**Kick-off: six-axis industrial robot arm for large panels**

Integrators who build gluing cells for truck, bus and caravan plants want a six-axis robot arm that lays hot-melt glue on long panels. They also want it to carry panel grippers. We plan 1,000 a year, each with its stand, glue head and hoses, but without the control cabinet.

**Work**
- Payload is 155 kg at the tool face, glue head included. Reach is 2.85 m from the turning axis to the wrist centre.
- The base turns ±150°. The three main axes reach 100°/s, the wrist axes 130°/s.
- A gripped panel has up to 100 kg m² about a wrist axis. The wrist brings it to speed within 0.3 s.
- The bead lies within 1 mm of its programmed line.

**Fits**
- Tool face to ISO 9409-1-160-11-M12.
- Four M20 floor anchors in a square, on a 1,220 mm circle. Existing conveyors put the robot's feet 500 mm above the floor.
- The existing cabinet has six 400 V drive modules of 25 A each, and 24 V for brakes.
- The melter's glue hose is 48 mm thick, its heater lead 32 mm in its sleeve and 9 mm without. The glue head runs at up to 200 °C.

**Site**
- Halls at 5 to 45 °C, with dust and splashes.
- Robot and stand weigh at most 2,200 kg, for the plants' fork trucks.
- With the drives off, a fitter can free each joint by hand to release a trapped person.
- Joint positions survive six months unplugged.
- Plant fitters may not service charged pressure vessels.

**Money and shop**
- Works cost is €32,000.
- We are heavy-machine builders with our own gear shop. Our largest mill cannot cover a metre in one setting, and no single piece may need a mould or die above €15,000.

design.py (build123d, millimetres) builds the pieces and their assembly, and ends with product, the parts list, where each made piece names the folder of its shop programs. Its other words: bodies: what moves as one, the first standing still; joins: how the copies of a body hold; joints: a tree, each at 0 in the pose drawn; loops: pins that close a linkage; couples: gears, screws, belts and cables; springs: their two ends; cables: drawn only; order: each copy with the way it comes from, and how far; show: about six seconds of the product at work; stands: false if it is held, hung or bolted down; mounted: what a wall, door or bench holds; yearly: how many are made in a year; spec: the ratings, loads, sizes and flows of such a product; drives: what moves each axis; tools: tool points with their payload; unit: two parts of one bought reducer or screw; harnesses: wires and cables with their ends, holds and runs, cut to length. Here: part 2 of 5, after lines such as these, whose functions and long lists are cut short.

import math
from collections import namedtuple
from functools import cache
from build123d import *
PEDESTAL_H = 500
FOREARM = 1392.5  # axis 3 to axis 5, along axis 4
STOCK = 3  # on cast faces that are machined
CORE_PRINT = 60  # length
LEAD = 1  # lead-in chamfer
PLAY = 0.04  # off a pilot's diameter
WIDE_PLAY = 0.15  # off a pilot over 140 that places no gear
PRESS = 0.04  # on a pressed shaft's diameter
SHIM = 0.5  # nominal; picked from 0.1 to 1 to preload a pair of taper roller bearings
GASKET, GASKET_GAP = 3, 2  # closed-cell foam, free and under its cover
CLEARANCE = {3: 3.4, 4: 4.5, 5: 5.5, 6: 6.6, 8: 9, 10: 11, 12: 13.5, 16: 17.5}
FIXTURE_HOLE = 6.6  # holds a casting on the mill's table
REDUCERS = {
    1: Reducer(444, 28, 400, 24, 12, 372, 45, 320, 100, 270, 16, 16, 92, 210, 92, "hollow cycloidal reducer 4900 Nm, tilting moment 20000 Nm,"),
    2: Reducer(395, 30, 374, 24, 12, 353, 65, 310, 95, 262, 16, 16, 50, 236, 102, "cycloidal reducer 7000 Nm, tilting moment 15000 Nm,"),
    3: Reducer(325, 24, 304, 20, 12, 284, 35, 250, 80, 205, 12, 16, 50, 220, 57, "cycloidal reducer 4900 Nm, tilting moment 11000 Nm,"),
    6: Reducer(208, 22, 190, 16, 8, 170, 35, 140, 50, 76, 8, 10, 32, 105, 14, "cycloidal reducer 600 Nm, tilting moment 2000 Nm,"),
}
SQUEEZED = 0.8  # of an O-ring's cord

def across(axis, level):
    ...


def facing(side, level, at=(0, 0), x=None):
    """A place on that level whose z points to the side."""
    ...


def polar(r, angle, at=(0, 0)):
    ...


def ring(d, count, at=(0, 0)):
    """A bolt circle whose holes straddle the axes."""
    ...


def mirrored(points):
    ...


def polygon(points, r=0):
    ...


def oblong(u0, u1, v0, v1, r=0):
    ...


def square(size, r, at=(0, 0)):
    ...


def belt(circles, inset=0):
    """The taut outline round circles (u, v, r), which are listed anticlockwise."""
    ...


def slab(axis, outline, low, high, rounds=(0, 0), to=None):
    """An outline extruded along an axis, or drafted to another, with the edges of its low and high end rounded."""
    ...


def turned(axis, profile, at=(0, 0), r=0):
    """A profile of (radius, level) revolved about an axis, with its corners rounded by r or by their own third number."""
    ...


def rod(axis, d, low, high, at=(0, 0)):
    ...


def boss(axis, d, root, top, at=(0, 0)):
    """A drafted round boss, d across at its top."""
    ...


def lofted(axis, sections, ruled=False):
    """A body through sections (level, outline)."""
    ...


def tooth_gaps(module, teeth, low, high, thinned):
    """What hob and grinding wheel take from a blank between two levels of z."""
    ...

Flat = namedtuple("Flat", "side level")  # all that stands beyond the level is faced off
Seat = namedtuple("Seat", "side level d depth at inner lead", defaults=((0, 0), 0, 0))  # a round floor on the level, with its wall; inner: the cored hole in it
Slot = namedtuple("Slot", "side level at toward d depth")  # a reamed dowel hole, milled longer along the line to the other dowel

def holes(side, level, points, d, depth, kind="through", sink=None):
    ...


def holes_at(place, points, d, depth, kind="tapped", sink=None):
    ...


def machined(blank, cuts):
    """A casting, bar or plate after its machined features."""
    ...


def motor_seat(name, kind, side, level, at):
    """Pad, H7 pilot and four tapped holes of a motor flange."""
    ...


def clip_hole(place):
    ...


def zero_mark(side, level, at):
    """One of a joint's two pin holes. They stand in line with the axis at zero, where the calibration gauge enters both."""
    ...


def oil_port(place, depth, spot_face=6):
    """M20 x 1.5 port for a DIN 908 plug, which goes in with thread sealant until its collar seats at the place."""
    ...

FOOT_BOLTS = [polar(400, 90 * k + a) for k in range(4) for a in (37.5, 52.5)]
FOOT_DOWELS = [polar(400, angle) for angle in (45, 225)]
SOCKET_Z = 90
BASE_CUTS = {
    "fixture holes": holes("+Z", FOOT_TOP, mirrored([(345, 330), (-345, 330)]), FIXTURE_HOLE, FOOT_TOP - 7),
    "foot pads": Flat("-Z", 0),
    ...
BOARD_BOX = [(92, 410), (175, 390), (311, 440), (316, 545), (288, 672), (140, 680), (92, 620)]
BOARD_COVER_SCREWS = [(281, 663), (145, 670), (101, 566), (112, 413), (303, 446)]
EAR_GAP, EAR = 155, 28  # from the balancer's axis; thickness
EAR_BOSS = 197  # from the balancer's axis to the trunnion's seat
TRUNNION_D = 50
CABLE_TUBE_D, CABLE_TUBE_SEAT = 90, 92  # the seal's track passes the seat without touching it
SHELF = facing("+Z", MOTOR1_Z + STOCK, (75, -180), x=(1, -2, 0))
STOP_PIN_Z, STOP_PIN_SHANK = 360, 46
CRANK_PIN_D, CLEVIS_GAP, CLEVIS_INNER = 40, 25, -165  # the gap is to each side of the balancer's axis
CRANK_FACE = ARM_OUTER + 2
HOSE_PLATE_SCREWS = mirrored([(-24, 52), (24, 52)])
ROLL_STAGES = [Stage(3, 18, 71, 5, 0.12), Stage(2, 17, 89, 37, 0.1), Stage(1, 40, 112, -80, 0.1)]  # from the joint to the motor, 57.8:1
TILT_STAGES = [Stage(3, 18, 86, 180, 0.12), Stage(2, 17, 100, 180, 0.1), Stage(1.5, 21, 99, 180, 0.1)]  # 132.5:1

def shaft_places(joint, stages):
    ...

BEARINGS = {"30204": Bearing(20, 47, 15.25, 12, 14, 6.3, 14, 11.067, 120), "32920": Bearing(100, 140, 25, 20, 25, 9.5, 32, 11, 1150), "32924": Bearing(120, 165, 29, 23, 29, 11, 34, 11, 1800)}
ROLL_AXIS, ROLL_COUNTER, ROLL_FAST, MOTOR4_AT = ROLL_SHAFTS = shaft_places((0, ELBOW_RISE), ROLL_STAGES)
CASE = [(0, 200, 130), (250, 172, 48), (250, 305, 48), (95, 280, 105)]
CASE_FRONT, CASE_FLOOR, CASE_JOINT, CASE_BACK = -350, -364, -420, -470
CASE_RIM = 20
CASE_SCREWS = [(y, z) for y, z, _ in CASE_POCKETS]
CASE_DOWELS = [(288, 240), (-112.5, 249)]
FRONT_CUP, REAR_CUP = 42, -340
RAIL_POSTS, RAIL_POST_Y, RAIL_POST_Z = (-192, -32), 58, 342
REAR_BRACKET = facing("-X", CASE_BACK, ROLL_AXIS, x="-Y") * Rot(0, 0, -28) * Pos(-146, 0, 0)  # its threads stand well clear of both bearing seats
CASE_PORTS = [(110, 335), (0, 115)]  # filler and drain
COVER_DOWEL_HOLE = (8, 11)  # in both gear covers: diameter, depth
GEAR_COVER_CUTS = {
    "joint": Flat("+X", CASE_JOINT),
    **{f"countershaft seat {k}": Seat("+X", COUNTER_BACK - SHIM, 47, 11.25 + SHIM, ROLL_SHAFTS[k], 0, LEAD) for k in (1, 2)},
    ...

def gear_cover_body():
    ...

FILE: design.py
def gear_cover_room():
    rim = CASE_JOINT + STOCK + 1
    with BuildPart() as part:
        add(slab("X", belt(CASE, CASE_RIM - 2), CASE_BACK + 10, rim, (8, 0)))
        add([rod("X", 30, CASE_BACK, rim, at) for at in CASE_SCREWS + CASE_DOWELS], mode=Mode.SUBTRACT)
        add([boss("X", d, CASE_BACK, CASE_BACK + 21, at) for d, at in ((100, ROLL_AXIS), (68, ROLL_COUNTER), (68, ROLL_FAST), *[(40, at) for at in CASE_PORTS])], mode=Mode.SUBTRACT)
        add(REAR_BRACKET * boss("Z", 52, 0, -21), mode=Mode.SUBTRACT)
        add(rod("X", 191, CASE_BACK + 23, rim, ROLL_COUNTER))
        add(turned("X", [(0, CASE_BACK - 12), (31, CASE_BACK - 12), (32, CASE_BACK), (32, CASE_BACK + 9), (37, CASE_BACK + 9), (37, CASE_BACK + 30), (0, CASE_BACK + 30)], ROLL_AXIS))
    return part.part


def make_gear_cover():
    return machined(gear_cover_body() - gear_cover_room(), GEAR_COVER_CUTS)


# ---------------------------------------------------------------- arm tube and extender; z runs forward along axis 4 from axis 3
TUBE_ROOT, TUBE_JOINT, WRIST_JOINT = 87, 440, 815
TUBE_FLANGE, TUBE_RIM, WRIST_RIM = 22, 130, 125  # thickness, and radius at each joint
TUBE_SCREWS = ring(226, 12)
SPINDLE_SCREWS = ring(98, 12)
SPINDLE_FACE = 92
TUBE_PILOT, SPIGOT = 190, 6
HATCH = [(134, -12), (178, -47), (262, -45), (284, -15), (284, 15), (262, 45), (178, 47), (134, 12)]  # along the tube, across it
HATCH_FACE = 104
HATCH_SCREWS = [(143, 0), (274, -13), (274, 13)]
TUBE_BORE = 180
FLANGE_NECK, NECK_LENGTH, NECK_ROOT = 206, 10, 1.2  # turned with the flange's back; it leaves 2 to the screws' heads


def flange_back(joint, tube, rim, stock):
    """From the tube to the face on which the screws bear: a cone as cast, a neck with a round root when turned."""
    back, neck = joint - TUBE_FLANGE, FLANGE_NECK / 2
    foot = back - NECK_LENGTH
    if stock:
        return [(tube, foot), (tube + NECK_LENGTH - stock, back - stock), (rim, back - stock, stock)]
    return [(tube, foot), (neck, foot + neck - tube), (neck, back, NECK_ROOT), (rim - LEAD, back), (rim, back + LEAD)]


def arm_tube_skin(stock):
    return [(0, TUBE_ROOT - stock), (106, TUBE_ROOT - stock), (106, 104, 8), (101, 122, 30), *flange_back(TUBE_JOINT, 101, TUBE_RIM, stock), (TUBE_RIM, TUBE_JOINT + stock), (0, TUBE_JOINT + stock)]


def match_marks(name, place, r, level):
    """Two blind holes in a flange's rim."""
    return {f"{name} {k + 1}": holes_at(place * Rot(0, 0, a) * facing("+X", r, (0, level)), [(0, 0)], 6, 5) for k, a in enumerate((-26, -34))}


ARM_TUBE_CUTS = {
    "root face": Flat("-Z", TUBE_ROOT),
    "spindle seat": Seat("-Z", SPINDLE_FACE, 150, SPINDLE_FACE - TUBE_ROOT, inner=70, lead=LEAD),
    "flange face": Flat("+Z", TUBE_JOINT),
    "pilot": Seat("+Z", TUBE_JOINT - 8, TUBE_PILOT, 8, inner=TUBE_BORE, lead=LEAD),
    "spindle screws": holes("-Z", SPINDLE_FACE, SPINDLE_SCREWS, CLEARANCE[12], 21),
    "flange screws": holes("+Z", TUBE_JOINT, TUBE_SCREWS, CLEARANCE[10], TUBE_FLANGE + 1),
    "hatch screws": holes("+X", HATCH_FACE, [(v, u) for u, v in HATCH_SCREWS], 5, 9, "tapped"),
    "zero mark": zero_mark("+Y", 106, (0, TUBE_ROOT + 10)),
    **match_marks("match mark", Pos(), TUBE_RIM, TUBE_JOINT - TUBE_FLANGE / 2),
}
EXTENDER_CUTS = {
    "rear screws": holes("-Z", TUBE_JOINT, TUBE_SCREWS, 10, 17, "tapped"),
    "front screws": holes("+Z", WRIST_JOINT, TUBE_SCREWS, CLEARANCE[10], TUBE_FLANGE + 1),
    **match_marks("rear match mark", Pos(), TUBE_RIM, TUBE_JOINT + TUBE_FLANGE / 2),
    **match_marks("front match mark", Pos(), WRIST_RIM, WRIST_JOINT - TUBE_FLANGE / 2),
}


def arm_tube_core():
    """The bore, with a print beyond each end."""
    return turned("Z", [(0, TUBE_ROOT - CORE_PRINT), (72, TUBE_ROOT - CORE_PRINT), (72, SPINDLE_FACE - STOCK), (35, SPINDLE_FACE - STOCK), (35, SPINDLE_FACE + 20), (TUBE_BORE / 2, SPINDLE_FACE + 20, 12),
                        (TUBE_BORE / 2, TUBE_JOINT + CORE_PRINT), (0, TUBE_JOINT + CORE_PRINT)])


def hatch_outline(wide, long, r):
    return polygon([(v * wide, 209 + (u - 209) * long) for u, v in HATCH], r)


def hatch_pad():
    return slab("X", hatch_outline(1.24, 1.16, 18), 74, HATCH_FACE, to=hatch_outline(1.08, 1.05, 13))


def tube_boss():
    outline = [(0, 370, 17), (0, 386, 17)]
    return slab("X", belt(outline), 96, 103, to=belt(outline, 2))


def hatch_window():
    return slab("X", hatch_outline(0.7, 0.69, 11), 70, HATCH_FACE + 1, to=hatch_outline(0.74, 0.72, 12))


def make_arm_tube():
    with BuildPart() as part:
        add(turned("Z", arm_tube_skin(0)))
        add([hatch_pad(), tube_boss()])
        add([arm_tube_core(), hatch_window()], mode=Mode.SUBTRACT)
    return machined(part.part, ARM_TUBE_CUTS)


def extender_skin(stock):
    pilot, back, front = (TUBE_PILOT - WIDE_PLAY) / 2 + stock, TUBE_JOINT - stock, WRIST_JOINT + stock
    return [(0, back - SPIGOT), (pilot - LEAD, back - SPIGOT), (pilot, back - SPIGOT + LEAD), (pilot, back), (TUBE_RIM, back), (TUBE_RIM, TUBE_JOINT + 27, 5), (102, TUBE_JOINT + 31, 10),
            *flange_back(WRIST_JOINT, 100, WRIST_RIM, stock), (WRIST_RIM, front), (pilot, front), (pilot, front + SPIGOT - LEAD), (pilot - LEAD, front + SPIGOT), (0, front + SPIGOT)]


def make_arm_extender():
    return machined(turned("Z", extender_skin(0)) - rod("Z", TUBE_BORE, TUBE_JOINT - SPIGOT, WRIST_JOINT + SPIGOT), EXTENDER_CUTS)


# ---------------------------------------------------------------- wrist; the origin is the wrist centre
WRIST_BACK = WRIST_JOINT - FOREARM
WRIST_ROWS = [(-562, -119, 119, 119, 112), (-480, -134, 126, 124, 88), (-380, -160, 128, 128, 56), (-290, -168, 128, 129, 40), (-195, -169, 128, 129, 34)]  # x, right, left, half height, corner
WRIST_WALL = 11
FORK, FORK_BOSS = 108, 92  # half gaps
FORK_GAP = [(200, -200), (200, 200), (-262, 200), (-252, 128), (-200, 70), (-200, -70), (-252, -128), (-262, -200)]
CABLE_SIDE = [(-6, -3, 110), (28, 88, 36), (-330, 0, 124), (-440, 0, 108), (-328, -1, 123.5)]
CABLE_JOINT, CABLE_COVER_TOP = 138, 186
CABLE_COVER_CROWN = [(2, 0, 80), (20, 62, 22), (-330, 0, 76), (-428, 0, 68), (-328, -1, 75.5)]
CABLE_COVER_SCREWS = [(50, 104), (72, -62), *mirrored([(-128, 105), (-335, 112), (-505, 72)])]
GEAR_SIDE = [(0, 0, 152), (-345, 0, 88)]
GEAR_FLOOR, GEAR_JOINT, GEAR_COVER_TOP = -133, -175, -215
GEAR_RIM = 17
GEAR_COVER_SCREWS = mirrored([(143.5, 0), (92, 110), (-27, 141), (-190, 110.5), (-360, 78), (-424.5, 0)])
GEAR_DOWELS = [(40, 138), (-275, -94.5)]
TILT_SHAFTS = shaft_places((0, 0), TILT_STAGES)  # axis 5, two countershafts, motor
TILT_CUP = 107  # floor of both main bearing seats
INNER_SEAL, OUTER_SEAL = 96, 130  # their shoulders; the left bearing is packed with grease between two seals
COUNTER_INNER, COUNTER_OUTER = -118.75, -206.25
MOTOR5_Y = -100
WRIST_CLIPS = [facing("+Y", -13, (-505, 23), x="+Z"), facing("+Y", CABLE_JOINT, (-250, 50), x="+Z")]
WRIST_LUGS = [(40, 160), (-70, 154), (-185, 132)]
WRIST_LEG_PADS = [(101, (124, -48)), (57, (-156, 163))]  # x, (y, z): two cast-on legs are milled off here
WRIST_CHIN = Plane((-226, 0, -99), x_dir=(0, 1, 0), z_dir=(58, 0, -52)).location
CHIN_LUG_H = 4  # the tool flange stands clear over this lug at the end of axis 5's range
WRIST_HOUSING_CUTS = {
    "level fixture holes": holes("-Y", -165, WRIST_LUGS, FIXTURE_HOLE, 19),
    "lengthwise fixture holes": holes("+X", -200, mirrored([(-30, 52), (30, 52)]), 8, 15, "tapped through"),  # set screws close them
    "cable joint": Flat("+Y", CABLE_JOINT),
    "gear joint": Flat("-Y", GEAR_JOINT),
    "rear face": Flat("-X", WRIST_BACK),
    "rear pilot": Seat("-X", WRIST_BACK + 8, TUBE_PILOT, 8, inner=150, lead=LEAD),
    "rear screws": holes("-X", WRIST_BACK, TUBE_SCREWS, 10, 17, "tapped"),
    **motor_seat("motor 5", "Wrist motor", "+Y", MOTOR5_Y, TILT_SHAFTS[3]),
    "cable cover screws": holes("+Y", CABLE_JOINT, CABLE_COVER_SCREWS, 6, 14, "tapped"),
    "gear cover screws": holes("-Y", GEAR_JOINT, GEAR_COVER_SCREWS, 6, 14, "tapped"),
    "gear cover dowels": holes("-Y", GEAR_JOINT, GEAR_DOWELS, 8, 10, "reamed"),
    **{f"countershaft seat {k}": Seat("-Y", COUNTER_INNER, 47, COUNTER_INNER - GEAR_FLOOR, TILT_SHAFTS[k], 0, LEAD) for k in (1, 2)},
    "outer seal seat": Seat("+Y", OUTER_SEAL, 150, CABLE_JOINT - OUTER_SEAL, inner=134, lead=LEAD),
    "left cup seat": Seat("+Y", TILT_CUP, 140, OUTER_SEAL - TILT_CUP, inner=114, lead=LEAD),
    "left seal seat": Seat("+Y", INNER_SEAL, 120, TILT_CUP - INNER_SEAL, inner=108, lead=LEAD),
    "right cup seat": Seat("-Y", -TILT_CUP, 140, -GEAR_FLOOR - TILT_CUP, inner=114, lead=LEAD),
    "right seal seat": Seat("-Y", -INNER_SEAL, 120, TILT_CUP - INNER_SEAL, inner=108, lead=LEAD),
    "zero mark": zero_mark("+Z", 82, (0, FORK_BOSS + 7)),
    **match_marks("match mark", facing("+X", 0), WRIST_RIM, WRIST_BACK + TUBE_FLANGE / 2),
    **{f"clip {k + 1}": clip_hole(place) for k, place in enumerate(WRIST_CLIPS)},
}


def wrist_body(wall=0):
    return lofted("X", [(x, oblong(right + wall, left - wall, wall - half, half - wall, r - wall)) for x, right, left, half, r in WRIST_ROWS])


@cache
def cast_wrist_housing():
    room = wrist_body(WRIST_WALL) & slab("Y", polygon([(-546, -130), (-268, -130), (-214, -64), (-214, 64), (-268, 130), (-546, 130)]), -116, 106)
    bore = [(54, INNER_SEAL + STOCK), (57, INNER_SEAL + STOCK), (57, TILT_CUP + STOCK), (67, TILT_CUP + STOCK), (67, 150), (0, 150)]
    with BuildPart() as part:
        add(wrist_body())
        add(turned("X", [(0, WRIST_BACK - STOCK), (WRIST_RIM, WRIST_BACK - STOCK), (WRIST_RIM, -552, 6), (112, -528), (0, -528)]))
        fillet(part.edges(Select.NEW), 14)
        add(slab("Y", belt(CABLE_SIDE), 50, CABLE_JOINT + STOCK))
        add(slab("Y", polygon(FORK_GAP, 25), -FORK, FORK), mode=Mode.SUBTRACT)
        add(slab("Y", belt(GEAR_SIDE), GEAR_JOINT - STOCK, -FORK, (0, 30)))
        add([turned("Y", [(0, way * FORK_BOSS), (78, way * FORK_BOSS, 5), (88, way * (FORK + 2)), (0, way * (FORK + 2))]) for way in (-1, 1)])
        fillet(part.edges(Select.NEW), 10)
        add(rod("Y", 26, -135, -107, (126, -22)))  # calibration boss
        fillet(part.edges(Select.NEW), 4)
        add(WRIST_CHIN * slab("Z", oblong(10, 26, 4, 34, 6), -3, CHIN_LUG_H, (0, 3)))
        add(WRIST_CHIN * slab("Z", oblong(24, 68, -20, 0, 4), -3, 5), mode=Mode.SUBTRACT)
        add([slab("Y", oblong(-205, -188, z - 14, z + 14, 3), -FORK - 2, -94, (0, 2)) for z in (-34, 34)])  # pads in the fork's root
        add([slab("Y", belt([(x, z, 12), (x, z - 20, 16)]), -165, -147) for x, z in WRIST_LUGS])
        add([rod("X", 16, x - 14, x, at) for x, at in WRIST_LEG_PADS])
        # Cores
        add(room, mode=Mode.SUBTRACT)
        add(slab("Y", oblong(-522, -275, -74, 74, 55), 60, 150), mode=Mode.SUBTRACT)
        add(slab("Y", oblong(-440, -268, -88, 88, 20), 60, 150), mode=Mode.SUBTRACT)
        add(slab("Y", oblong(-212, -100, -72, 72, 24), CABLE_JOINT - 14, 150, (6, 0)), mode=Mode.SUBTRACT)  # pocket under the cable cover
        add(slab("Y", square(112, 12, TILT_SHAFTS[3]), -125, MOTOR5_Y + STOCK))
        add(rod("Y", 72, -125, COUNTER_INNER + 12, TILT_SHAFTS[2]))  # backs the fast shaft's bearing
        add(WRIST_CLIPS[0] * slab("Z", oblong(-30, 12, -10, 10, 6), -108, 0))
        add(slab("Y", belt(GEAR_SIDE, GEAR_RIM), -190, GEAR_FLOOR, (0, 2)), mode=Mode.SUBTRACT)
        add(rod("Y", 74, -140, -90, TILT_SHAFTS[3]), mode=Mode.SUBTRACT)
        add(turned("Y", [*[(r, -y) for r, y in bore[::-1]], *bore]), mode=Mode.SUBTRACT)
        add(turned("X", [(0, -590), (92, -590), (92, WRIST_BACK + 8 - STOCK), (75, WRIST_BACK + 8 - STOCK), (75, -520), (0, -520)]), mode=Mode.SUBTRACT)
    return part.part


def make_wrist_housing():
    return machined(cast_wrist_housing(), WRIST_HOUSING_CUTS)


COVER_WALL = 6
BRACKET_THREADS, BRACKET_PINS, BEVEL_PINS = mirrored([(-166, 37)]), mirrored([(-132, 43)]), mirrored([(-18, 94), (-212, 107)])  # blind holes for a hose bracket
CABLE_COVER_CUTS = {
    "screws": holes("+Y", CABLE_COVER_TOP, CABLE_COVER_SCREWS, CLEARANCE[6], 52, sink=(15, CABLE_COVER_TOP - CABLE_JOINT - 9)),
    "joint": Flat("-Y", CABLE_JOINT),
    "hose bracket threads": holes("+Y", CABLE_COVER_TOP, BRACKET_THREADS, 16, 12, "tapped"),
    "hose bracket pins": holes("+Y", CABLE_COVER_TOP, BRACKET_PINS, CLEARANCE[6], 8),
    "bevel pins": holes("+Y", CABLE_COVER_TOP, BEVEL_PINS, CLEARANCE[6], 35),
    "ratchet way": holes("+Y", CABLE_COVER_TOP, [TILT_SHAFTS[3]], 20, COVER_WALL + 1, sink=(28, 2)),  # over motor 5; a cover plug grips the 4 that are left
}


def cable_cover_body(wall=0):
    """A bevelled dish whose crown falls toward the nose."""
    rim, eaves, crown, top = belt(CABLE_SIDE, wall), belt(CABLE_SIDE, wall + 0.8), belt(CABLE_COVER_CROWN, wall / 2), CABLE_COVER_TOP - wall
    with BuildPart() as part:
        add(lofted("Y", [(CABLE_JOINT - STOCK - wall, rim), (CABLE_JOINT + 12 - wall / 2, eaves), (top, crown)], ruled=True))
        add(slab("Z", polygon([(-115, top + 1), (130, top - 19), (130, 220), (-115, 220)]), -150, 150), mode=Mode.SUBTRACT)
    return part.part


def cable_cover_room():
    bosses = ((CABLE_COVER_SCREWS, 26, CABLE_JOINT - 12), (BRACKET_THREADS, 30, CABLE_COVER_TOP - 23), (BRACKET_PINS, 16, CABLE_COVER_TOP - 14), (BEVEL_PINS, 18, CABLE_JOINT + 7))
    return cable_cover_body(COVER_WALL).cut(*[boss("Y", d, CABLE_COVER_TOP, end, at) for places, d, end in bosses for at in places])


def make_cable_cover():
    return machined(cable_cover_body() - cable_cover_room(), CABLE_COVER_CUTS)


WRIST_PORTS = [TILT_SHAFTS[3], (105, 0)]  # filler and drain
WRIST_PLUGS = [facing("-Y", GEAR_COVER_TOP + 1, at) for at in WRIST_PORTS]
WRIST_GEAR_COVER_CUTS = {
    "screws": holes("-Y", GEAR_COVER_TOP, GEAR_COVER_SCREWS, CLEARANCE[6], GEAR_JOINT - GEAR_COVER_TOP + 4, sink=(11.5, GEAR_JOINT - GEAR_COVER_TOP - 9)),
    "joint": Flat("+Y", GEAR_JOINT),
    **{f"countershaft seat {k}": Seat("+Y", COUNTER_OUTER - SHIM, 47, 11.25 + SHIM, TILT_SHAFTS[k], 0, LEAD) for k in (1, 2)},
    "dowels": holes("+Y", GEAR_JOINT, GEAR_DOWELS, *COVER_DOWEL_HOLE, "reamed"),
    "dowel slot": Slot("+Y", GEAR_JOINT, GEAR_DOWELS[0], GEAR_DOWELS[1], *COVER_DOWEL_HOLE),
    **{f"oil port {k + 1}": oil_port(place, 20, 1) for k, place in enumerate(WRIST_PLUGS)},
}


def wrist_gear_cover_body():
    return slab("Y", belt(GEAR_SIDE, 1), GEAR_COVER_TOP, GEAR_JOINT + STOCK, (8, 0), to=belt(GEAR_SIDE))


def wrist_gear_cover_room():
    with BuildPart() as part:
        add(slab("Y", belt(GEAR_SIDE, GEAR_RIM + 1), GEAR_COVER_TOP + 9, GEAR_JOINT + STOCK + 1, (6, 0)))
        add([boss("Y", d, GEAR_COVER_TOP, COUNTER_OUTER + 11.25, at) for d, at in zip((68, 68, 40, 40), TILT_SHAFTS[1:3] + WRIST_PORTS)], mode=Mode.SUBTRACT)
    return part.part


def make_wrist_gear_cover():
    return machined(wrist_gear_cover_body() - wrist_gear_cover_room(), WRIST_GEAR_COVER_CUTS)


REDUCER6_X, MOTOR6_X = 120, 30
TRUNNION_SEAT = 85
TRUNNION_HOLES = ring(78, 12)
LEAD_SLOT = 28  # motor 6's leads ride along this open slot, straight out from their gland, as the motor goes in
TRUNNION_SCREWS = [(x, z) for x, z in TRUNNION_HOLES if x > 0 or abs(z) > LEAD_SLOT / 2]
# The tilt wheel's ten screws, at 43 kN each, carry 2,500 N m by friction. Two spring pins back them up, and give to the places of their drilled holes
WHEEL_PINS, SPRING_PIN = TRUNNION_HOLES[1::6], (12, 24)
WHEEL_SCREWS = [at for at in TRUNNION_HOLES if at not in WHEEL_PINS]
WHEEL_SPIGOT = (50, 10)  # it alone centres the tilt wheel: diameter, length
TILT_PLUGS = [facing(side, 0, (71, 0)) * Pos(0, 0, 87) for side in ("-Z", "+Z")]
TILT_HOUSING_CUTS = {
    "fixture holes": holes("+X", REDUCER6_X, ring(194, 4), FIXTURE_HOLE, 34),
    "front face": Flat("+X", REDUCER6_X),
    "reducer 6 pilot": Seat("+X", REDUCER6_X - 20, REDUCERS[6].body, 20, inner=REDUCERS[6].body - 2 * STOCK, lead=LEAD),
    "reducer 6 screws": holes("+X", REDUCER6_X, ring(REDUCERS[6].circle, REDUCERS[6].count), 8, 16, "tapped"),
    **motor_seat("motor 6", "Wrist motor", "-X", MOTOR6_X, (0, 0)),
    **{f"oil port {k + 1}": oil_port(place, 18) for k, place in enumerate(TILT_PLUGS)},
    "zero mark 5": zero_mark("+Z", 59, (0, TRUNNION_SEAT - 5)),
    "zero mark 6": zero_mark("+Z", 104, (REDUCER6_X - 10, 0)),
}
for hand, side, way in (("left", "+Y", 1), ("right", "-Y", -1)):
    TILT_HOUSING_CUTS[f"{hand} trunnion seat"] = Seat(side, way * TRUNNION_SEAT, 100, 4, inner=46 * (way > 0), lead=LEAD)
    TILT_HOUSING_CUTS[f"{hand} trunnion screws"] = holes(side, way * TRUNNION_SEAT, TRUNNION_SCREWS if way > 0 else WHEEL_SCREWS, 10, 18, "tapped")
TILT_HOUSING_CUTS["right trunnion pilot"] = Seat("-Y", WHEEL_SPIGOT[1] + 1 - TRUNNION_SEAT, WHEEL_SPIGOT[0], WHEEL_SPIGOT[1] + 1, lead=LEAD)
TILT_HOUSING_CUTS["right trunnion pins"] = holes("-Y", -TRUNNION_SEAT, WHEEL_PINS, SPRING_PIN[0] + 0.25, SPRING_PIN[1] / 2 + 2, "flat")


@cache
def cast_tilt_housing():
    with BuildPart() as part:
        add(turned("X", [(0, -62), (82, -62, 8), (88, 20, 100), (89, 84, 8), (104, 96, 4), (104, REDUCER6_X + STOCK), (0, REDUCER6_X + STOCK)]))
        add(turned("Y", [(0, -89), (58, -89, 4), (61, 0, 100), (58, 89, 4), (0, 89)]))
        fillet(part.edges(Select.NEW), 8)
        add([Rot(angle, 0, 0) * turned("Z", [(0, 78), (d / 2 + 2, 78), (d / 2, top, 3), (0, top)], (x, 0)) for x, angle, d, top in ((-46, -28, 24, 112), (68, -48, 20, 94))])  # calibration bosses
        add(slab("X", square(118, 16), -70, MOTOR6_X - STOCK), mode=Mode.SUBTRACT)
        add(turned("X", [(0, 0), (37, 0), (37, 56), (70, 60, 6), (78, 82), (82, 98), (82, 130), (0, 130)]), mode=Mode.SUBTRACT)
        add([rod("Y", 52, 50, 95), slab("Y", oblong(-70, 0, -LEAD_SLOT / 2, LEAD_SLOT / 2), 50, 95)], mode=Mode.SUBTRACT)
    return part.part


def make_tilt_housing():
    return machined(cast_tilt_housing(), TILT_HOUSING_CUTS)


# ---------------------------------------------------------------- balancer of axis 2
BALANCER_R, BALANCER_BACK, SPRING_SEAT, BALANCER_FRONT = 150, -110, 406, 422
BALANCER_BORE, BALANCER_WALL = 248, 8
LID_SCREWS, LID_FLANGE, LID_CROWN = ring(280, 8), BALANCER_BACK - 12, -150
LID_NECK = 263  # the flange's back is faced down to it
LUG_Z, LUG_TOP, LUG_T = 166, 194, 14
GUIDE_SEAT, GUIDE_BOSS, GUIDE_COLLAR = 62, 350, 392  # the rod guide's seat: diameter, from, to
EYE_RECESS = 84  # the rod's eye dips into it with the arm upright
SOCKET_FACE, SOCKET_FLOOR = EAR_GAP - 4, EAR_GAP - 25  # the trunnions' shoulders locate the housing, clear of the cast ears
BALANCER_SKIN = [  # barrel and trunnion bosses: axis, profile
    ("Z", [(0, BALANCER_BACK - STOCK), (BALANCER_R, BALANCER_BACK - STOCK), (BALANCER_R, BALANCER_FRONT + STOCK, 34), (0, BALANCER_FRONT + STOCK)]),
    ("X", [(0, -SOCKET_FACE - STOCK), (38, -SOCKET_FACE - STOCK), (38, SOCKET_FACE + STOCK), (0, SOCKET_FACE + STOCK)]),
]
BALANCER_HOUSING_CUTS = {
    "rear face": Flat("-Z", BALANCER_BACK),
    "front face": Flat("+Z", BALANCER_FRONT),
    "eye recess": Seat("+Z", GUIDE_COLLAR, EYE_RECESS, BALANCER_FRONT - GUIDE_COLLAR, inner=GUIDE_SEAT - 2 * STOCK, lead=LEAD),
    "guide seat": Seat("+Z", GUIDE_BOSS - 1, GUIDE_SEAT, GUIDE_COLLAR - GUIDE_BOSS + 1, inner=GUIDE_SEAT - 2 * STOCK, lead=LEAD),
    "lid screws": holes("-Z", BALANCER_BACK, LID_SCREWS, 8, 20, "tapped"),
    "left boss": Flat("+X", SOCKET_FACE),
    "left socket": Seat("+X", SOCKET_FLOOR, 44, SOCKET_FACE - SOCKET_FLOOR, lead=LEAD),
    "right boss": Flat("-X", -SOCKET_FACE),
    "right socket": Seat("-X", -SOCKET_FLOOR, 44, SOCKET_FACE - SOCKET_FLOOR, lead=LEAD),
    "lifting eye": holes("+X", LUG_T / 2 + 1, [(LUG_TOP - 16, LUG_Z)], 14, LUG_T + 3),
}
BALANCER_LID_CUTS = {"joint": Flat("+Z", BALANCER_BACK), "screws": holes("-Z", LID_FLANGE, LID_SCREWS, CLEARANCE[8], BALANCER_BACK - LID_FLANGE + 1)}


def balancer_lug():
    def outline(length, t):
        return oblong(-t / 2, t / 2, LUG_Z - length / 2, LUG_Z + length / 2, 3)

    return slab("Y", outline(62, LUG_T + 2), BALANCER_R - 4, LUG_TOP, to=outline(28, LUG_T))


def balancer_core():
    mouth, guide, end, socket = BALANCER_BORE / 2, GUIDE_SEAT / 2 - STOCK, BALANCER_FRONT + CORE_PRINT, SOCKET_FLOOR - 6.5
    barrel = BALANCER_R - BALANCER_WALL
    with BuildPart() as part:
        add(turned("Z", [(0, BALANCER_BACK - CORE_PRINT), (mouth, BALANCER_BACK - CORE_PRINT), (mouth, -84, 6), (barrel, -64, 12), (barrel, SPRING_SEAT, 20), (54, SPRING_SEAT, 3), (53, GUIDE_COLLAR - 8, 10),
                         (44, GUIDE_BOSS, 4), (guide, GUIDE_BOSS), (guide, end), (0, end)]))
        add([facing(side, 0) * turned("Z", [(0, socket), (34, socket, 4), (44, BALANCER_R), (0, BALANCER_R)]) for side in ("+X", "-X")], mode=Mode.SUBTRACT)
    return part.part


def cast_balancer_housing():
    with BuildPart() as part:
        add([turned(axis, profile) for axis, profile in BALANCER_SKIN])
        add(balancer_lug())
        add(balancer_core(), mode=Mode.SUBTRACT)
    return part.part


def make_balancer_housing():
    return machined(cast_balancer_housing(), BALANCER_HOUSING_CUTS)


def balancer_lid_body():
    return turned("Z", [(0, LID_CROWN), (129, LID_CROWN, 12), (129.5, LID_FLANGE - STOCK, 1.5), (BALANCER_R - 0.5, LID_FLANGE - STOCK, 2), (BALANCER_R, BALANCER_BACK + STOCK), (0, BALANCER_BACK + STOCK)])


def balancer_lid_room():
    """The piston lies in it with the arm upright."""
    rim = BALANCER_BACK + STOCK + 1
    return turned("Z", [(0, LID_CROWN + 7), (BALANCER_BORE / 2 - 1, LID_CROWN + 7, 6), (BALANCER_BORE / 2, rim), (0, rim)])


def make_balancer_lid():
    return machined(balancer_lid_body() - [balancer_lid_room(), sleeve(LID_NECK, 2 * BALANCER_R, LID_CROWN, LID_FLANGE)], BALANCER_LID_CUTS)


# ---------------------------------------------------------------- turned pieces, along z
Shaft = namedtuple("Shaft", "start outer inner grooves cone", defaults=((), (), ()))  # outer and inner: (diameter, up to z); grooves: (diameter, from, to, corner radius if any); cone: at the start, (diameter, length)
Teeth = namedtuple("Teeth", "module count low high thinned")
Key = namedtuple("Key", "width height length sunk hub")  # DIN 6885 A: depth in the shaft and in the hub
KEYS = {"5x5x14": Key(5, 5, 14, 3, 2.3), "8x7x14": Key(8, 7, 14, 4, 3.3), "8x7x32": Key(8, 7, 32, 4, 3.3), "10x8x32": Key(10, 8, 32, 5, 3.3), "14x9x32": Key(14, 9, 32, 5.5, 3.8)}
Keyway = namedtuple("Keyway", "key d middle")
MOTOR_KEYWAYS = {16: Keyway(KEYS["5x5x14"], 16, -17), 24: Keyway(KEYS["8x7x32"], 24, -30), 32: Keyway(KEYS["10x8x32"], 32, -30)}  # by shaft, from the motor's flange
# The wheels are shrunk on. Each fit alone carries 1.5 times its peak torque or more; the short keys clock the wheels while they cool.
GEAR_PRESS = {25: 0.05, 42: 0.07, 95: 0.09}  # on the seat's diameter
EDGE = 0.5  # chamfer of turned edges
K5 = 0.02  # on a bearing journal's diameter, and off a pinion's bore
SHRINK_FIT = 0.0007  # of a motor shaft's diameter, off the bore of a reducer's input gear


def contour(start, steps, way, cone=()):
    """(radius, z) along an outside (way 1) or a bore (way -1), with its edges broken; a slight step is a lead-in cone."""
    points, radii = [], [d / 2 for d, _ in steps]
    for k, (r, low, high) in enumerate(zip(radii, [start, *(z for _, z in steps)], (z for _, z in steps))):
        before, after = [way * (r - radii[n]) if 0 <= n < len(radii) else 2 * EDGE for n in (k - 1, k + 1)]
        points += [(r - way * EDGE, low), (r, low + EDGE)] if r and before > EDGE else [(r, low + 2 * (0 < before <= EDGE))]
        points += [(r, high - EDGE), (r - way * EDGE, high)] if r and after > EDGE else [(r, high - 2 * (0 < after <= EDGE))]
    return [(cone[0] / 2, start), (radii[0], start + cone[1]), *points[2:]] if cone else points


def bar_piece(shaft, teeth=None, seat=None, hub=None):
    """A turned blank with its teeth, the key seat in it, or the keyway through its bore."""
    bore = shaft.inner or [(0, shaft.outer[-1][1])]
    with BuildPart() as part:
        add(turned("Z", contour(shaft.start, shaft.outer, 1, shaft.cone) + contour(shaft.start, bore, -1)[::-1]))
        for d, low, high, *corner in shaft.grooves:
            add(turned("Z", [(d / 2, low, *corner), (d, low), (d, high), (d / 2, high, *corner)]), mode=Mode.SUBTRACT)
        if teeth:
            add(tooth_gaps(*teeth), mode=Mode.SUBTRACT)
        if seat:
            with BuildSketch(across("X", seat.d / 2 - seat.key.sunk)):
                with Locations((0, seat.middle)):
                    SlotOverall(seat.key.length, seat.key.width, rotation=90)
            extrude(amount=seat.key.height, mode=Mode.SUBTRACT)
        if hub:
            add(slab("Z", oblong(0, hub.d / 2 + hub.key.hub, -hub.key.width / 2, hub.key.width / 2), shaft.start, shaft.outer[-1][1]), mode=Mode.SUBTRACT)
    return part.part


def wheel_teeth(stage, low, high):
    return Teeth(stage.module, stage.wheel, low, high, stage.backlash / 2)


def pinion_teeth(stage, low, high):
    return wheel_teeth(stage, low, high)._replace(count=stage.pinion)


def tip(teeth):
    return teeth.module * (teeth.count + 2)


def gear_seat(d):
    return d + GEAR_PRESS[d]


def pinion_lock(pinion, flange, keyway):
    """A blind bore can't be broached, so a set screw through the hub stands in the motor shaft's keyway."""
    r = pinion.outer[0][0] / 2
    return {"set screw": holes("+X", r, [(0, flange - keyway.middle)], keyway.key.width, r - keyway.d / 2 + 3, "tapped through")}


# At peak torque no root bears more than 580 MPa, and no flank more than 1,460.
# Gears of axis 4: z runs back from axis 3
ROLL_WHEEL_TEETH = wheel_teeth(ROLL_STAGES[0], 369, 415)
ROLL_COUNTERSHAFT_TEETH = pinion_teeth(ROLL_STAGES[0], 368, 416)
ROLL_COUNTER_WHEEL_TEETH = wheel_teeth(ROLL_STAGES[1], 423, 444)
ROLL_FAST_SHAFT_TEETH = pinion_teeth(ROLL_STAGES[1], 422, 444)
ROLL_FAST_WHEEL_TEETH = wheel_teeth(ROLL_STAGES[2], 377, 393)
ROLL_PINION_TEETH = pinion_teeth(ROLL_STAGES[2], 376, 393)
SPINDLE_KEY = Keyway(KEYS["14x9x32"], 95, 385)
ROLL_COUNTER_KEY = Keyway(KEYS["8x7x14"], 42, 433)
ROLL_FAST_KEY = Keyway(KEYS["8x7x14"], 25, 383)
SPINDLE_THREAD = (90, 2, 422, 408)  # for a KM18 lock nut: diameter, pitch, from, to
SPINDLE_SHOULDER = BEARINGS["32920"].width - REAR_CUP + SHIM  # the nut clamps the wheel to it, and the shim under the wheel sets the bearings' preload
LOCK_NUT_SEAT = 405
SPINDLE = Shaft(-SPINDLE_FACE, [(150 - WIDE_PLAY, -71), (120 + K5, -40), (104, 338), (100 + K5, SPINDLE_SHOULDER), (gear_seat(95), 404), (90, 422), (60, 468)], [(44, 468)], [(87, 404, 408)])

SPINDLE_CUTS = {"tube screws": holes("-Z", -SPINDLE_FACE, SPINDLE_SCREWS, 12, 24, "tapped")}
ROLL_WHEEL = Shaft(SPINDLE_SHOULDER, [(116, 369), (tip(ROLL_WHEEL_TEETH), 415)], [(95, LOCK_NUT_SEAT), (140, 415)])
ROLL_COUNTERSHAFT = Shaft(351, [(20 + K5, 365.25), (26, 368), (tip(ROLL_COUNTERSHAFT_TEETH), 416), (gear_seat(42), 443.5), (26, 445), (20 + K5, 459)])
ROLL_COUNTER_WHEEL = Shaft(416, [(60, 423), (tip(ROLL_COUNTER_WHEEL_TEETH), 444)], [(42, 444)])
ROLL_FAST_SHAFT = Shaft(359, [(20 + K5, 373.75), (gear_seat(25), 393), (32, 422), (tip(ROLL_FAST_SHAFT_TEETH), 444), (26, 445), (20 + K5, 459)], grooves=[(28, 398, 422)])
ROLL_FAST_WHEEL = Shaft(373.25, [(38, 377), (tip(ROLL_FAST_WHEEL_TEETH), 393)], [(25, 393)])
ROLL_PINION = Shaft(352, [(36, 376), (tip(ROLL_PINION_TEETH), 393)], [(24 - K5, 393)])  # its teeth lie over the motor's shaft

# Gears of axis 5: z runs to the right from the wrist centre
TILT_WHEEL_TEETH = wheel_teeth(TILT_STAGES[0], 136, 170)
SLOW_SHAFT_TEETH = pinion_teeth(TILT_STAGES[0], 135, 171)
SLOW_WHEEL_TEETH = wheel_teeth(TILT_STAGES[1], 173, 190)
FAST_SHAFT_TEETH = pinion_teeth(TILT_STAGES[1], 172, 190)
FAST_WHEEL_TEETH = wheel_teeth(TILT_STAGES[2], 143, 159)
TILT_PINION_TEETH = pinion_teeth(TILT_STAGES[2], 142, 161)
SLOW_KEY = Keyway(KEYS["8x7x14"], 42, 180.5)
FAST_KEY = Keyway(KEYS["8x7x14"], 25, 147)
TRUNNION_CORD, TRUNNION_GROOVE = 2, 2.7  # this O-ring keeps in the oil that follows the wheel's screws
TILT_WHEEL = Shaft(TRUNNION_SEAT - WHEEL_SPIGOT[1], [(WHEEL_SPIGOT[0] - PLAY / 2, TRUNNION_SEAT), (100 - 2 * SQUEEZED * TRUNNION_CORD, TRUNNION_SEAT + TRUNNION_GROOVE), (99.6, TRUNNION_SEAT + 6), (100 - PLAY, 106),
                                                     (100 + K5, 132), (118, 136), (tip(TILT_WHEEL_TEETH), 170)], [(0, 100), (52, 170)])
TILT_WHEEL_CUTS = {
    "screws": holes("+Z", 170, WHEEL_SCREWS, CLEARANCE[10], 86, sink=(18, 10)),
    "lightening holes": holes("+Z", 170, ring(180, 8), 40, 35, "flat"),
    "pins": holes("-Z", TRUNNION_SEAT, WHEEL_PINS, SPRING_PIN[0], SPRING_PIN[1] / 2, "to the point"),
}
SLOW_SHAFT = Shaft(120, [(20 + K5, 134), (26, 135), (tip(SLOW_SHAFT_TEETH), 171), (gear_seat(42), 189.5), (26, 191), (20 + K5, 205)])
SLOW_WHEEL = Shaft(171, [(60, 173), (tip(SLOW_WHEEL_TEETH), 190)], [(42, 190)])
FAST_SHAFT = Shaft(120, [(20 + K5, 134.5), (gear_seat(25), 159), (30, 172), (tip(FAST_SHAFT_TEETH), 190), (26, 191), (20 + K5, 205)], grooves=[(28, 161, 172)])
FAST_WHEEL = Shaft(134, [(38, 143), (tip(FAST_WHEEL_TEETH), 159)], [(25, 159)])
TILT_PINION = Shaft(108, [(26, 142), (tip(TILT_PINION_TEETH), 161)], [(16 - K5, 127), (0, 161)])
TILT_PINION_CUTS = pinion_lock(TILT_PINION, -MOTOR5_Y, MOTOR_KEYWAYS[16])
HOLLOW_TRUNNION = Shaft(TRUNNION_SEAT, [(100 - PLAY, 106), (100 + K5, 132 + SHIM), (130, 140)], [(56, 140)])
HOLLOW_TRUNNION_CUTS = {"screws": holes("+Z", 140, TRUNNION_SCREWS, CLEARANCE[10], 56, sink=(18, 10))}

# Tool face to ISO 9409-1-160-11-M12
TOOL_DOWEL = polar(80, 0)
TOOL_SCREWS = [polar(80, 30 * k) for k in range(1, 12)]
TOOL_FLANGE = Shaft(-34, [(200, 0)], [(REDUCERS[6].carrier, -30), (44, -8), (100, 0)])
TOOL_FLANGE_CUTS = {
    "fixture holes": holes("+Z", 0, ring(120, 4), FIXTURE_HOLE, 31),
    "carrier screws": holes("+Z", -8, ring(REDUCERS[6].out_circle, REDUCERS[6].out_count), CLEARANCE[10], 23, sink=(18, 11)),
    "tool screws": holes("+Z", 0, TOOL_SCREWS, 12, 20, "tapped"),
    "dowel": holes("+Z", 0, [TOOL_DOWEL], 12, 12, "reamed"),
    "zero mark": zero_mark("+X", 100, (0, -24)),
}
ADAPTER_FACE = 36
GUN_BAR_SCREWS, HOSE_BAR_SCREWS = [(25, 0), (55, 0)], mirrored([(-103, 14)])
TOOL_ADAPTER = Shaft(-7, [(100 - PLAY, 0), (186, 16), (232, ADAPTER_FACE)])
TOOL_ADAPTER_CUTS = {
    "fixture holes": holes("+Z", ADAPTER_FACE, ring(120, 2), FIXTURE_HOLE, ADAPTER_FACE + 1),
    "flange screws": holes("+Z", ADAPTER_FACE, TOOL_SCREWS, CLEARANCE[12], ADAPTER_FACE + 1, sink=(20, 13)),
    "bar screws": holes("+Z", ADAPTER_FACE, GUN_BAR_SCREWS + HOSE_BAR_SCREWS, 8, 15, "tapped"),
    "dowel": holes("-Z", 0, [TOOL_DOWEL], 12.1, ADAPTER_FACE + 1),
}

STOP_PIN = Shaft(228, [(42, 276), (50, STOP_PIN_Z), (STOP_PIN_SHANK - 0.2, STOP_PIN_Z + 54)])  # 380 MPa at axis 1's peak torque, in hardened and tempered bar
# The inner wall of axis 1's oil room. Its 14 degree cone opens the seal's lip, which runs on a hardened track, plunge-ground to Ra 0.4
CABLE_TUBE = Shaft(288, [(CABLE_TUBE_D - PLAY, 374), (CABLE_TUBE_SEAT + 2 * PRESS, 402), (98, 408)], [(80, 408)], cone=(84, 12))

# The balancer's rod, eye and piston are measured from the crank pin
ROD_D, EYE_SHOULDER, PISTON_FACE = 40, -72, -608
CHROME = 0.02  # thick, on the ground rod
# There each still has 52 or more between its coils. They would be solid at 100 degrees, far beyond the damper and the iron behind it.
OUTER_SPRING = dict(wire=23, outer=240, active_coils=9.5, free_length=835, hand="right")
INNER_SPRING = dict(wire=18, outer=186, active_coils=12.5, free_length=845, hand="left")
CORE_SPRING = dict(wire=15, outer=144, active_coils=13.5, free_length=680, hand="right")
PISTON_STEP = 6  # each step centres a spring
PISTON_BACK, PISTON_HUB = PISTON_FACE - 12, PISTON_FACE + 3 * PISTON_STEP
BALANCER_ROD = Shaft(PISTON_BACK, [(24, PISTON_HUB), (ROD_D - PLAY - 2 * CHROME, EYE_SHOULDER), (24, EYE_SHOULDER + 28)],
                     grooves=[(20, PISTON_HUB - 6, PISTON_HUB, 1.5), (20, EYE_SHOULDER, EYE_SHOULDER + 6, 1.5)])
BALANCER_PISTON = Shaft(PISTON_BACK, [(d, PISTON_FACE + k * PISTON_STEP) for k, d in enumerate((238, 191, 147, 111))], [(24, PISTON_HUB)])
# The rod runs in two bushes 140 apart, behind a wiper. Piston, rod and springs hang on them with 1.2 kN at most, or 0.8 MPa; the guide is measured from the pivot
GUIDE_BACK, GUIDE_FRONT, GUIDE_BUSH = 210, 400, 40
WIPER = (50, 7, 10)  # outside, height of its case and of its lip
WIPER_SEAT = GUIDE_FRONT - WIPER[1]
BUSH_FLOORS = {"-Z": GUIDE_BACK + GUIDE_BUSH + 1, "+Z": WIPER_SEAT - GUIDE_BUSH - 1}
ROD_GUIDE = Shaft(GUIDE_BACK, [(60, GUIDE_BOSS), (GUIDE_SEAT + PRESS, GUIDE_COLLAR), (72, GUIDE_FRONT)], [(44, BUSH_FLOORS["-Z"]), (42, BUSH_FLOORS["+Z"]), (44, WIPER_SEAT), (WIPER[0], GUIDE_FRONT)])
BALANCER_TRUNNION = Shaft(SOCKET_FLOOR + 1, [(40 - PLAY, SOCKET_FACE + 0.2), (TRUNNION_D - PLAY, EAR_BOSS), (98, EAR_BOSS + 13)])
BALANCER_TRUNNION_CUTS = {"screws": holes("+Z", EAR_BOSS + 13, ring(74, 4), CLEARANCE[8], 14, sink=(15, 8))}
CRANK_PIN = Shaft(CRANK_FACE - CLEVIS_INNER + 2, [(CRANK_PIN_D - PLAY, 0), (78, 6)])
CRANK_PIN_CUTS = {"screws": holes("+Z", 6, ring(62, 2), CLEARANCE[6], 7)}
ROD_EYE_R, ROD_EYE_T = 40, 40
# A spherical plain bearing GE40, whose ball finds its own place along the crank pin: bore, sphere, outside, widths of ball and ring
EYE_BEARING = (CRANK_PIN_D, 53, 62, 28, 22)
ROD_EYE_CUTS = {
    "bore": Seat("+Z", -1, 56, ROD_EYE_T + 1),
    "bearing seat": Seat("+Z", (ROD_EYE_T - EYE_BEARING[4]) / 2, EYE_BEARING[2] - PRESS, (ROD_EYE_T + EYE_BEARING[4]) / 2, inner=56, lead=LEAD),
    "rod thread": holes("-X", EYE_SHOULDER, [(0, ROD_EYE_T / 2)], 24, 44, "tapped through"),
}


def make_spindle():
    return machined(bar_piece(SPINDLE, seat=SPINDLE_KEY), SPINDLE_CUTS)


def make_roll_wheel():
    return bar_piece(ROLL_WHEEL, ROLL_WHEEL_TEETH, hub=SPINDLE_KEY)


def make_roll_countershaft():
    return bar_piece(ROLL_COUNTERSHAFT, ROLL_COUNTERSHAFT_TEETH, seat=ROLL_COUNTER_KEY)


def make_roll_counter_wheel():
    return bar_piece(ROLL_COUNTER_WHEEL, ROLL_COUNTER_WHEEL_TEETH, hub=ROLL_COUNTER_KEY)


def make_roll_fast_shaft():
    return bar_piece(ROLL_FAST_SHAFT, ROLL_FAST_SHAFT_TEETH, seat=ROLL_FAST_KEY)


def make_roll_fast_wheel():
    return bar_piece(ROLL_FAST_WHEEL, ROLL_FAST_WHEEL_TEETH, hub=ROLL_FAST_KEY)


def make_roll_pinion():
    return bar_piece(ROLL_PINION, ROLL_PINION_TEETH, hub=MOTOR_KEYWAYS[24])


def make_tilt_wheel():
    return machined(bar_piece(TILT_WHEEL, TILT_WHEEL_TEETH), TILT_WHEEL_CUTS)


def make_slow_shaft():
    return bar_piece(SLOW_SHAFT, SLOW_SHAFT_TEETH, seat=SLOW_KEY)


def make_slow_wheel():
    return bar_piece(SLOW_WHEEL, SLOW_WHEEL_TEETH, hub=SLOW_KEY)


def make_fast_shaft():
    return bar_piece(FAST_SHAFT, FAST_SHAFT_TEETH, seat=FAST_KEY)


def make_fast_wheel():
    return bar_piece(FAST_WHEEL, FAST_WHEEL_TEETH, hub=FAST_KEY)


def make_tilt_pinion():
    return machined(bar_piece(TILT_PINION, TILT_PINION_TEETH), TILT_PINION_CUTS)


def make_hollow_trunnion():
    return machined(bar_piece(HOLLOW_TRUNNION), HOLLOW_TRUNNION_CUTS)


def make_tool_flange():
    return machined(bar_piece(TOOL_FLANGE), TOOL_FLANGE_CUTS)


def make_tool_adapter():
    return machined(bar_piece(TOOL_ADAPTER), TOOL_ADAPTER_CUTS)


def make_stop_pin():
    return bar_piece(STOP_PIN)


def make_cable_tube():
    return bar_piece(CABLE_TUBE)


def make_rod_guide():
    return bar_piece(ROD_GUIDE)


def make_balancer_rod():
    return bar_piece(BALANCER_ROD)


def make_balancer_piston():
    return bar_piece(BALANCER_PISTON)


def make_balancer_trunnion():
    return machined(bar_piece(BALANCER_TRUNNION), BALANCER_TRUNNION_CUTS)


def make_crank_pin():
    return machined(bar_piece(CRANK_PIN), CRANK_PIN_CUTS)


def rod_eye_outline():
    return belt([(0, 0, ROD_EYE_R), (EYE_SHOULDER + 5, 20, 5), (EYE_SHOULDER + 5, -20, 5)])


def make_rod_eye():
    return machined(slab("Z", rod_eye_outline(), 0, ROD_EYE_T), ROD_EYE_CUTS)


# ---------------------------------------------------------------- plates and sheet metal, lying on z = 0
Sheet = namedtuple("Sheet", "t outline r holes windows flanges threads", defaults=((), (), (), ()))  # holes: (d, places); windows: (outline, r); threads: (size, places)
Flange = namedtuple("Flange", "start end length holes")  # folded up from that edge; holes: (d, along the edge, beyond the bend)

PEDESTAL_SIDE, PEDESTAL_X = 790, -35
PEDESTAL_TOP = Sheet(40, mirrored([(410, 500)])[::-1] + mirrored([(-460, 500)]), 25, [(100, [(265, -432)])], threads=[(24, FOOT_BOLTS)])
FOOT_SEAT = PEDESTAL_TOP.t - 1  # faced level after welding
PEDESTAL_TOP_CUTS = {
    "fixture holes": holes("+Z", PEDESTAL_TOP.t, ring(400, 4), FIXTURE_HOLE, PEDESTAL_TOP.t + 1),
    "edge threads": holes("+X", 410, [(y, PEDESTAL_TOP.t / 2) for y in (-465, 465)], 12, 20, "tapped"),
    **{f"foot seat {k + 1}": Seat("+Z", FOOT_SEAT, 180, PEDESTAL_TOP.t - FOOT_SEAT, at) for k, at in enumerate(ring(2 * math.hypot(*FOOT_DOWELS[0]), 4))},
    "dowels": holes("+Z", FOOT_SEAT, FOOT_DOWELS, 20, 20, "reamed"),
}
PEDESTAL_FLOOR = Sheet(20, ring(1320, 4), 25, [(22, ring(1220, 4)), (640, [(0, 0)])])
PEDESTAL_WALL_H = PEDESTAL_H - PEDESTAL_FLOOR.t - FOOT_SEAT
PEDESTAL_WALL = Sheet(12, [(0, 0), (PEDESTAL_SIDE - 12, 0), (PEDESTAL_SIDE - 12, PEDESTAL_WALL_H), (0, PEDESTAL_WALL_H)], 0)

POWER_SOCKET, SIGNAL_SOCKET = (-18, SOCKET_Z), (85, SOCKET_Z)
AIR_INLETS, EARTH_STUD = [(55, 140), (95, 140)], (-80, 140)
SOCKET_DEPTH = 14  # to their terminals
POWER_SOCKET_SCREWS, SIGNAL_SOCKET_SCREWS = mirrored([(-65, 16), (65, 16)]), ring(40, 4)  # 24B bulkhead housing, M23 flange socket
SOCKET_SCREWS = [(at[0] + u, at[1] + v) for at, places in ((POWER_SOCKET, POWER_SOCKET_SCREWS), (SIGNAL_SOCKET, SIGNAL_SOCKET_SCREWS)) for u, v in places]
CONNECTOR_PLATE = Sheet(4, [(-140, 10), (140, 10), (140, 174), (-140, 174)], 12, [(CLEARANCE[6], [EARTH_STUD, *[(p.Y, p.Z) for p in BASE_CUTS["plate screws"].mouths]]), (26, [SIGNAL_SOCKET])],
                        [([(POWER_SOCKET[0] + u, SOCKET_Z + v) for u, v in ((-56, -18), (56, -18), (56, 18), (-56, 18))], 3)], threads=[(4, SOCKET_SCREWS), (20, AIR_INLETS)])

Board = namedtuple("Board", "at size holes")
MEASURING_BOARD = Board((236, 580), (76, 130), mirrored([(-33, 0), (33, 0), (-33, 60), (33, 60)]))
BRAKE_BOARD = Board((155, 510), (66, 160), mirrored([(-28, 25), (28, 25), (-28, 75), (28, 75)]))
BOARD_T = 1.6
BOARD_LIFT, STANDOFF_HOLE = 12, 4.2  # clinch standoffs, from the cover's outer face
BUTTONS, BUTTON_HOLE = [(0, 17 * (k - 2.5)) for k in range(6)], 12.3
GUARD_SCREWS = mirrored([(0, 58)])
BATTERY_AT, BATTERY_SCREWS, BATTERY_LENGTH = (258, 482), [(-27, 0), (27, 0)], 54
BATTERY_WINDOW = ring(54, 4)
COVER_PLUG = (161, 632)


def shifted(points, by):
    return [(u + by[0], v + by[1]) for u, v in points]


STANDOFFS = shifted(MEASURING_BOARD.holes, MEASURING_BOARD.at) + shifted(BRAKE_BOARD.holes, BRAKE_BOARD.at)
BOARD_COVER = Sheet(4, BOARD_BOX, 12, [(CLEARANCE[6], BOARD_COVER_SCREWS), (STANDOFF_HOLE, STANDOFFS), (BUTTON_HOLE, shifted(BUTTONS, BRAKE_BOARD.at)), (20, [COVER_PLUG])],
                    [(shifted(BATTERY_WINDOW, BATTERY_AT), 3)], threads=[(4, shifted(GUARD_SCREWS, BRAKE_BOARD.at) + shifted(BATTERY_SCREWS, BATTERY_AT))])
BATTERY_LID = Sheet(2, [(-34, -26), (34, -26), (34, 26), (-34, 26)], 6, [(CLEARANCE[4], BATTERY_SCREWS)])
HATCH_COVER = Sheet(2, HATCH, 10, [(CLEARANCE[5], HATCH_SCREWS)])
BOARD_GASKET = Sheet(GASKET, BOARD_BOX, 12, [(CLEARANCE[6], BOARD_COVER_SCREWS)], [([(113, 428), (178, 416), (293, 459), (299, 543), (272, 652), (151, 658), (113, 612)], 10)])
BATTERY_GASKET = BATTERY_LID._replace(t=GASKET, windows=[(BATTERY_WINDOW, 3)])
HATCH_GASKET = HATCH_COVER._replace(t=GASKET, windows=[([(209 + 0.72 * (u - 209), 0.74 * v) for u, v in HATCH], 8)])

SHELF_CLIP = SHELF * Pos(128, 40, 6) * Rot(0, 0, 153.4)
CABLE_SHELF = Sheet(6, [(-14, -32), (40, -32), (178, 10), (178, 70), (110, 70), (-14, 32)], 10, [(CLEARANCE[8], mirrored([(0, 18)]))], threads=[(6, [(128, 40)])])
CABLE_BRACKET = Sheet(6, [(-10, -20), (117, -20), (117, 34), (-10, 34)], 0, [(CLEARANCE[6], mirrored([(0, 11)]))], flanges=[Flange((117, -20), (117, 34), 28, [(CLEARANCE[6], 42, 16)])])
HOSE_CLAMP, HOSE_CLAMP_AT = (86, 30, 66), (0, 28)  # DIN 3015-1, group 6: length, width, height
HOSE_CLAMP_SCREWS = [(-33, 0), (33, 0)]
HOSE_CLAMPS = {"heater lead": 32, "hose": 48}  # stacked, from the plate up
HOSE_PLATE = Sheet(6, [(-46, -68), (46, -68), (46, 68), (-46, 68)], 6, [(CLEARANCE[6], HOSE_PLATE_SCREWS)], threads=[(6, shifted(HOSE_CLAMP_SCREWS, HOSE_CLAMP_AT))])
BRACKET_CLIP = facing("+X", 131, (22, 30))

RAIL_Z, RAIL_BACK, RAIL_FRONT, RAIL_W, RAIL_H = 400, -420, 262, 120, 60
RAIL_HOLDERS = (238, -335)
HOLDER_SCREWS, HOLDER_RISE, TOOL_HOLDER_X = mirrored([(0, 30)]), 122, -315
RAIL_SCREWS = [(x, y) for x in (-120, 120) for y in (-30, 30)]
MANIFOLD_AT, MANIFOLD_SCREWS = (212, 120), mirrored([(0, 32)])
RAIL_CLIP_SCREW, VALVE_CLIP_SCREW = (236, 178), (86, -35)
RAIL_PLATE_NUTS = [RAIL_CLIP_SCREW, *shifted(MANIFOLD_SCREWS, MANIFOLD_AT)]
RAIL_CLIP, VALVE_CLIP = Pos(*RAIL_CLIP_SCREW, 4), Pos(*VALVE_CLIP_SCREW, 4)
RAIL_PLATE = Sheet(4, [(-215, -53), (-10, -53), (255, -53), (255, 200), (170, 200), (120, 53), (-10, 53), (-215, 53)], 0,
                   [(CLEARANCE[8], RAIL_SCREWS), (CLEARANCE[6], [VALVE_CLIP_SCREW, *RAIL_PLATE_NUTS]), (16, shifted(HOLDER_SCREWS, (RAIL_HOLDERS[0], 0)))],
                   flanges=[Flange((-215, -53), (-10, -53), 64, [(CLEARANCE[10], x + 215, 49) for x in RAIL_POSTS]), Flange((-10, 53), (-215, 53), 64, [(CLEARANCE[10], -10 - x, 49) for x in RAIL_POSTS])])
RAIL_COVER_X, RAIL_COVER_SCREWS = -285, [(-72, 0), (72, 0)]
RAIL_COVER = Sheet(2, [(-85, -29), (85, -29), (85, 29), (-85, 29)], 3, [(CLEARANCE[5], RAIL_COVER_SCREWS)])
BOX_SCREWS = [(192, -110), (214, -110)]
BOX_PLATE = Sheet(6, [(0, 0), (0, -132), (228, -132), (228, -88), (174, -88), (174, 0)], 6,
                  [(CLEARANCE[8], [(16, -16), (60, -16), (14, -116), *BOX_SCREWS]), (20, [(42, -55), (62, -102), (100, -56), (112, -106)]), (26, [(134, -20)])])
GUN_SCREWS = [(x, y) for x in (165, 225) for y in (-14, 14)]
GUN_BAR = Sheet(12, [(8, -26), (240, -26), (240, 26), (8, 26)], 4, [(CLEARANCE[8], GUN_BAR_SCREWS + GUN_SCREWS)])
LINE_BLOCK, LINE_BLOCK_SCREWS = (-242, -172, -16, 16, 3), [(-232, 0), (-182, 0)]
HOSE_BAR = Sheet(12, [(-92, -26), (-92, 26), (-150, 14), (-280, 14), (-295, 44), (-335, 44), (-350, 14), (-425, 14), (-425, -14), (-350, -14), (-335, -44), (-295, -44), (-280, -14), (-150, -14)], 6,
                 [(CLEARANCE[8], HOSE_BAR_SCREWS + shifted(HOLDER_SCREWS, (TOOL_HOLDER_X, 0)))], threads=[(6, LINE_BLOCK_SCREWS)])


def bend_radius(sheet):
    return math.ceil(1.25 * sheet.t)


def sheet_piece(sheet):
    r = bend_radius(sheet)
    with BuildPart() as part:
        with BuildSketch():
            add(polygon(sheet.outline, sheet.r))
            for d, places in (*sheet.holes, *sheet.threads):
                with Locations(*places):
                    Circle(d / 2, mode=Mode.SUBTRACT)
            for window in sheet.windows:
                add(polygon(*window), mode=Mode.SUBTRACT)
        extrude(amount=sheet.t, dir=(0, 0, 1))
        for flange in sheet.flanges:
            edge = Vector(flange.end) - Vector(flange.start)
            place = Plane(flange.start, x_dir=edge, z_dir=(0, 0, 1)).location
            add(place * Solid.revolve(Plane.XZ * oblong(0, edge.length, 0, sheet.t), 90, Axis((0, 0, r + sheet.t), (-1, 0, 0))))
            add(place * slab("Z", oblong(0, edge.length, -r - sheet.t, -r), r + sheet.t, r + sheet.t + flange.length))
            add([place * rod("Y", d, -r - sheet.t - 1, 1 - r, (u, r + sheet.t + v)) for d, u, v in flange.holes], mode=Mode.SUBTRACT)
    return part.part


def make_pedestal_top():
    return machined(sheet_piece(PEDESTAL_TOP), PEDESTAL_TOP_CUTS)


def make_pedestal_floor():
    return sheet_piece(PEDESTAL_FLOOR)


def make_pedestal_wall():
    return sheet_piece(PEDESTAL_WALL)


def make_connector_plate():
    return sheet_piece(CONNECTOR_PLATE)


def make_board_cover():
    return sheet_piece(BOARD_COVER)


def make_battery_lid():
    return sheet_piece(BATTERY_LID)


def make_hatch_cover():
    return sheet_piece(HATCH_COVER)


def make_board_gasket():
    return sheet_piece(BOARD_GASKET)


def make_battery_gasket():
    return sheet_piece(BATTERY_GASKET)


def make_hatch_gasket():
    return sheet_piece(HATCH_GASKET)


def make_wrist_gasket():
    """Under the rim and the screw bosses of the cable cover"""
    with BuildPart() as part:
        with BuildSketch():
            add(belt(CABLE_SIDE))
            add(belt(CABLE_SIDE, COVER_WALL + 4), mode=Mode.SUBTRACT)
            with Locations(*CABLE_COVER_SCREWS):
                Circle(14)
                Circle(CLEARANCE[6] / 2, mode=Mode.SUBTRACT)
            add(belt(CABLE_SIDE), mode=Mode.INTERSECT)
        extrude(amount=GASKET, dir=(0, 0, 1))
    return part.part


def make_cable_shelf():
    return sheet_piece(CABLE_SHELF)


def make_cable_bracket():
    return sheet_piece(CABLE_BRACKET)


def make_hose_plate():
    return sheet_piece(HOSE_PLATE)


def make_rail_cover():
    return sheet_piece(RAIL_COVER)


def make_rail_plate():
    return sheet_piece(RAIL_PLATE)


def make_box_plate():
    return sheet_piece(BOX_PLATE)


def make_gun_bar():
    return sheet_piece(GUN_BAR)


def make_hose_bar():
    return sheet_piece(HOSE_BAR)
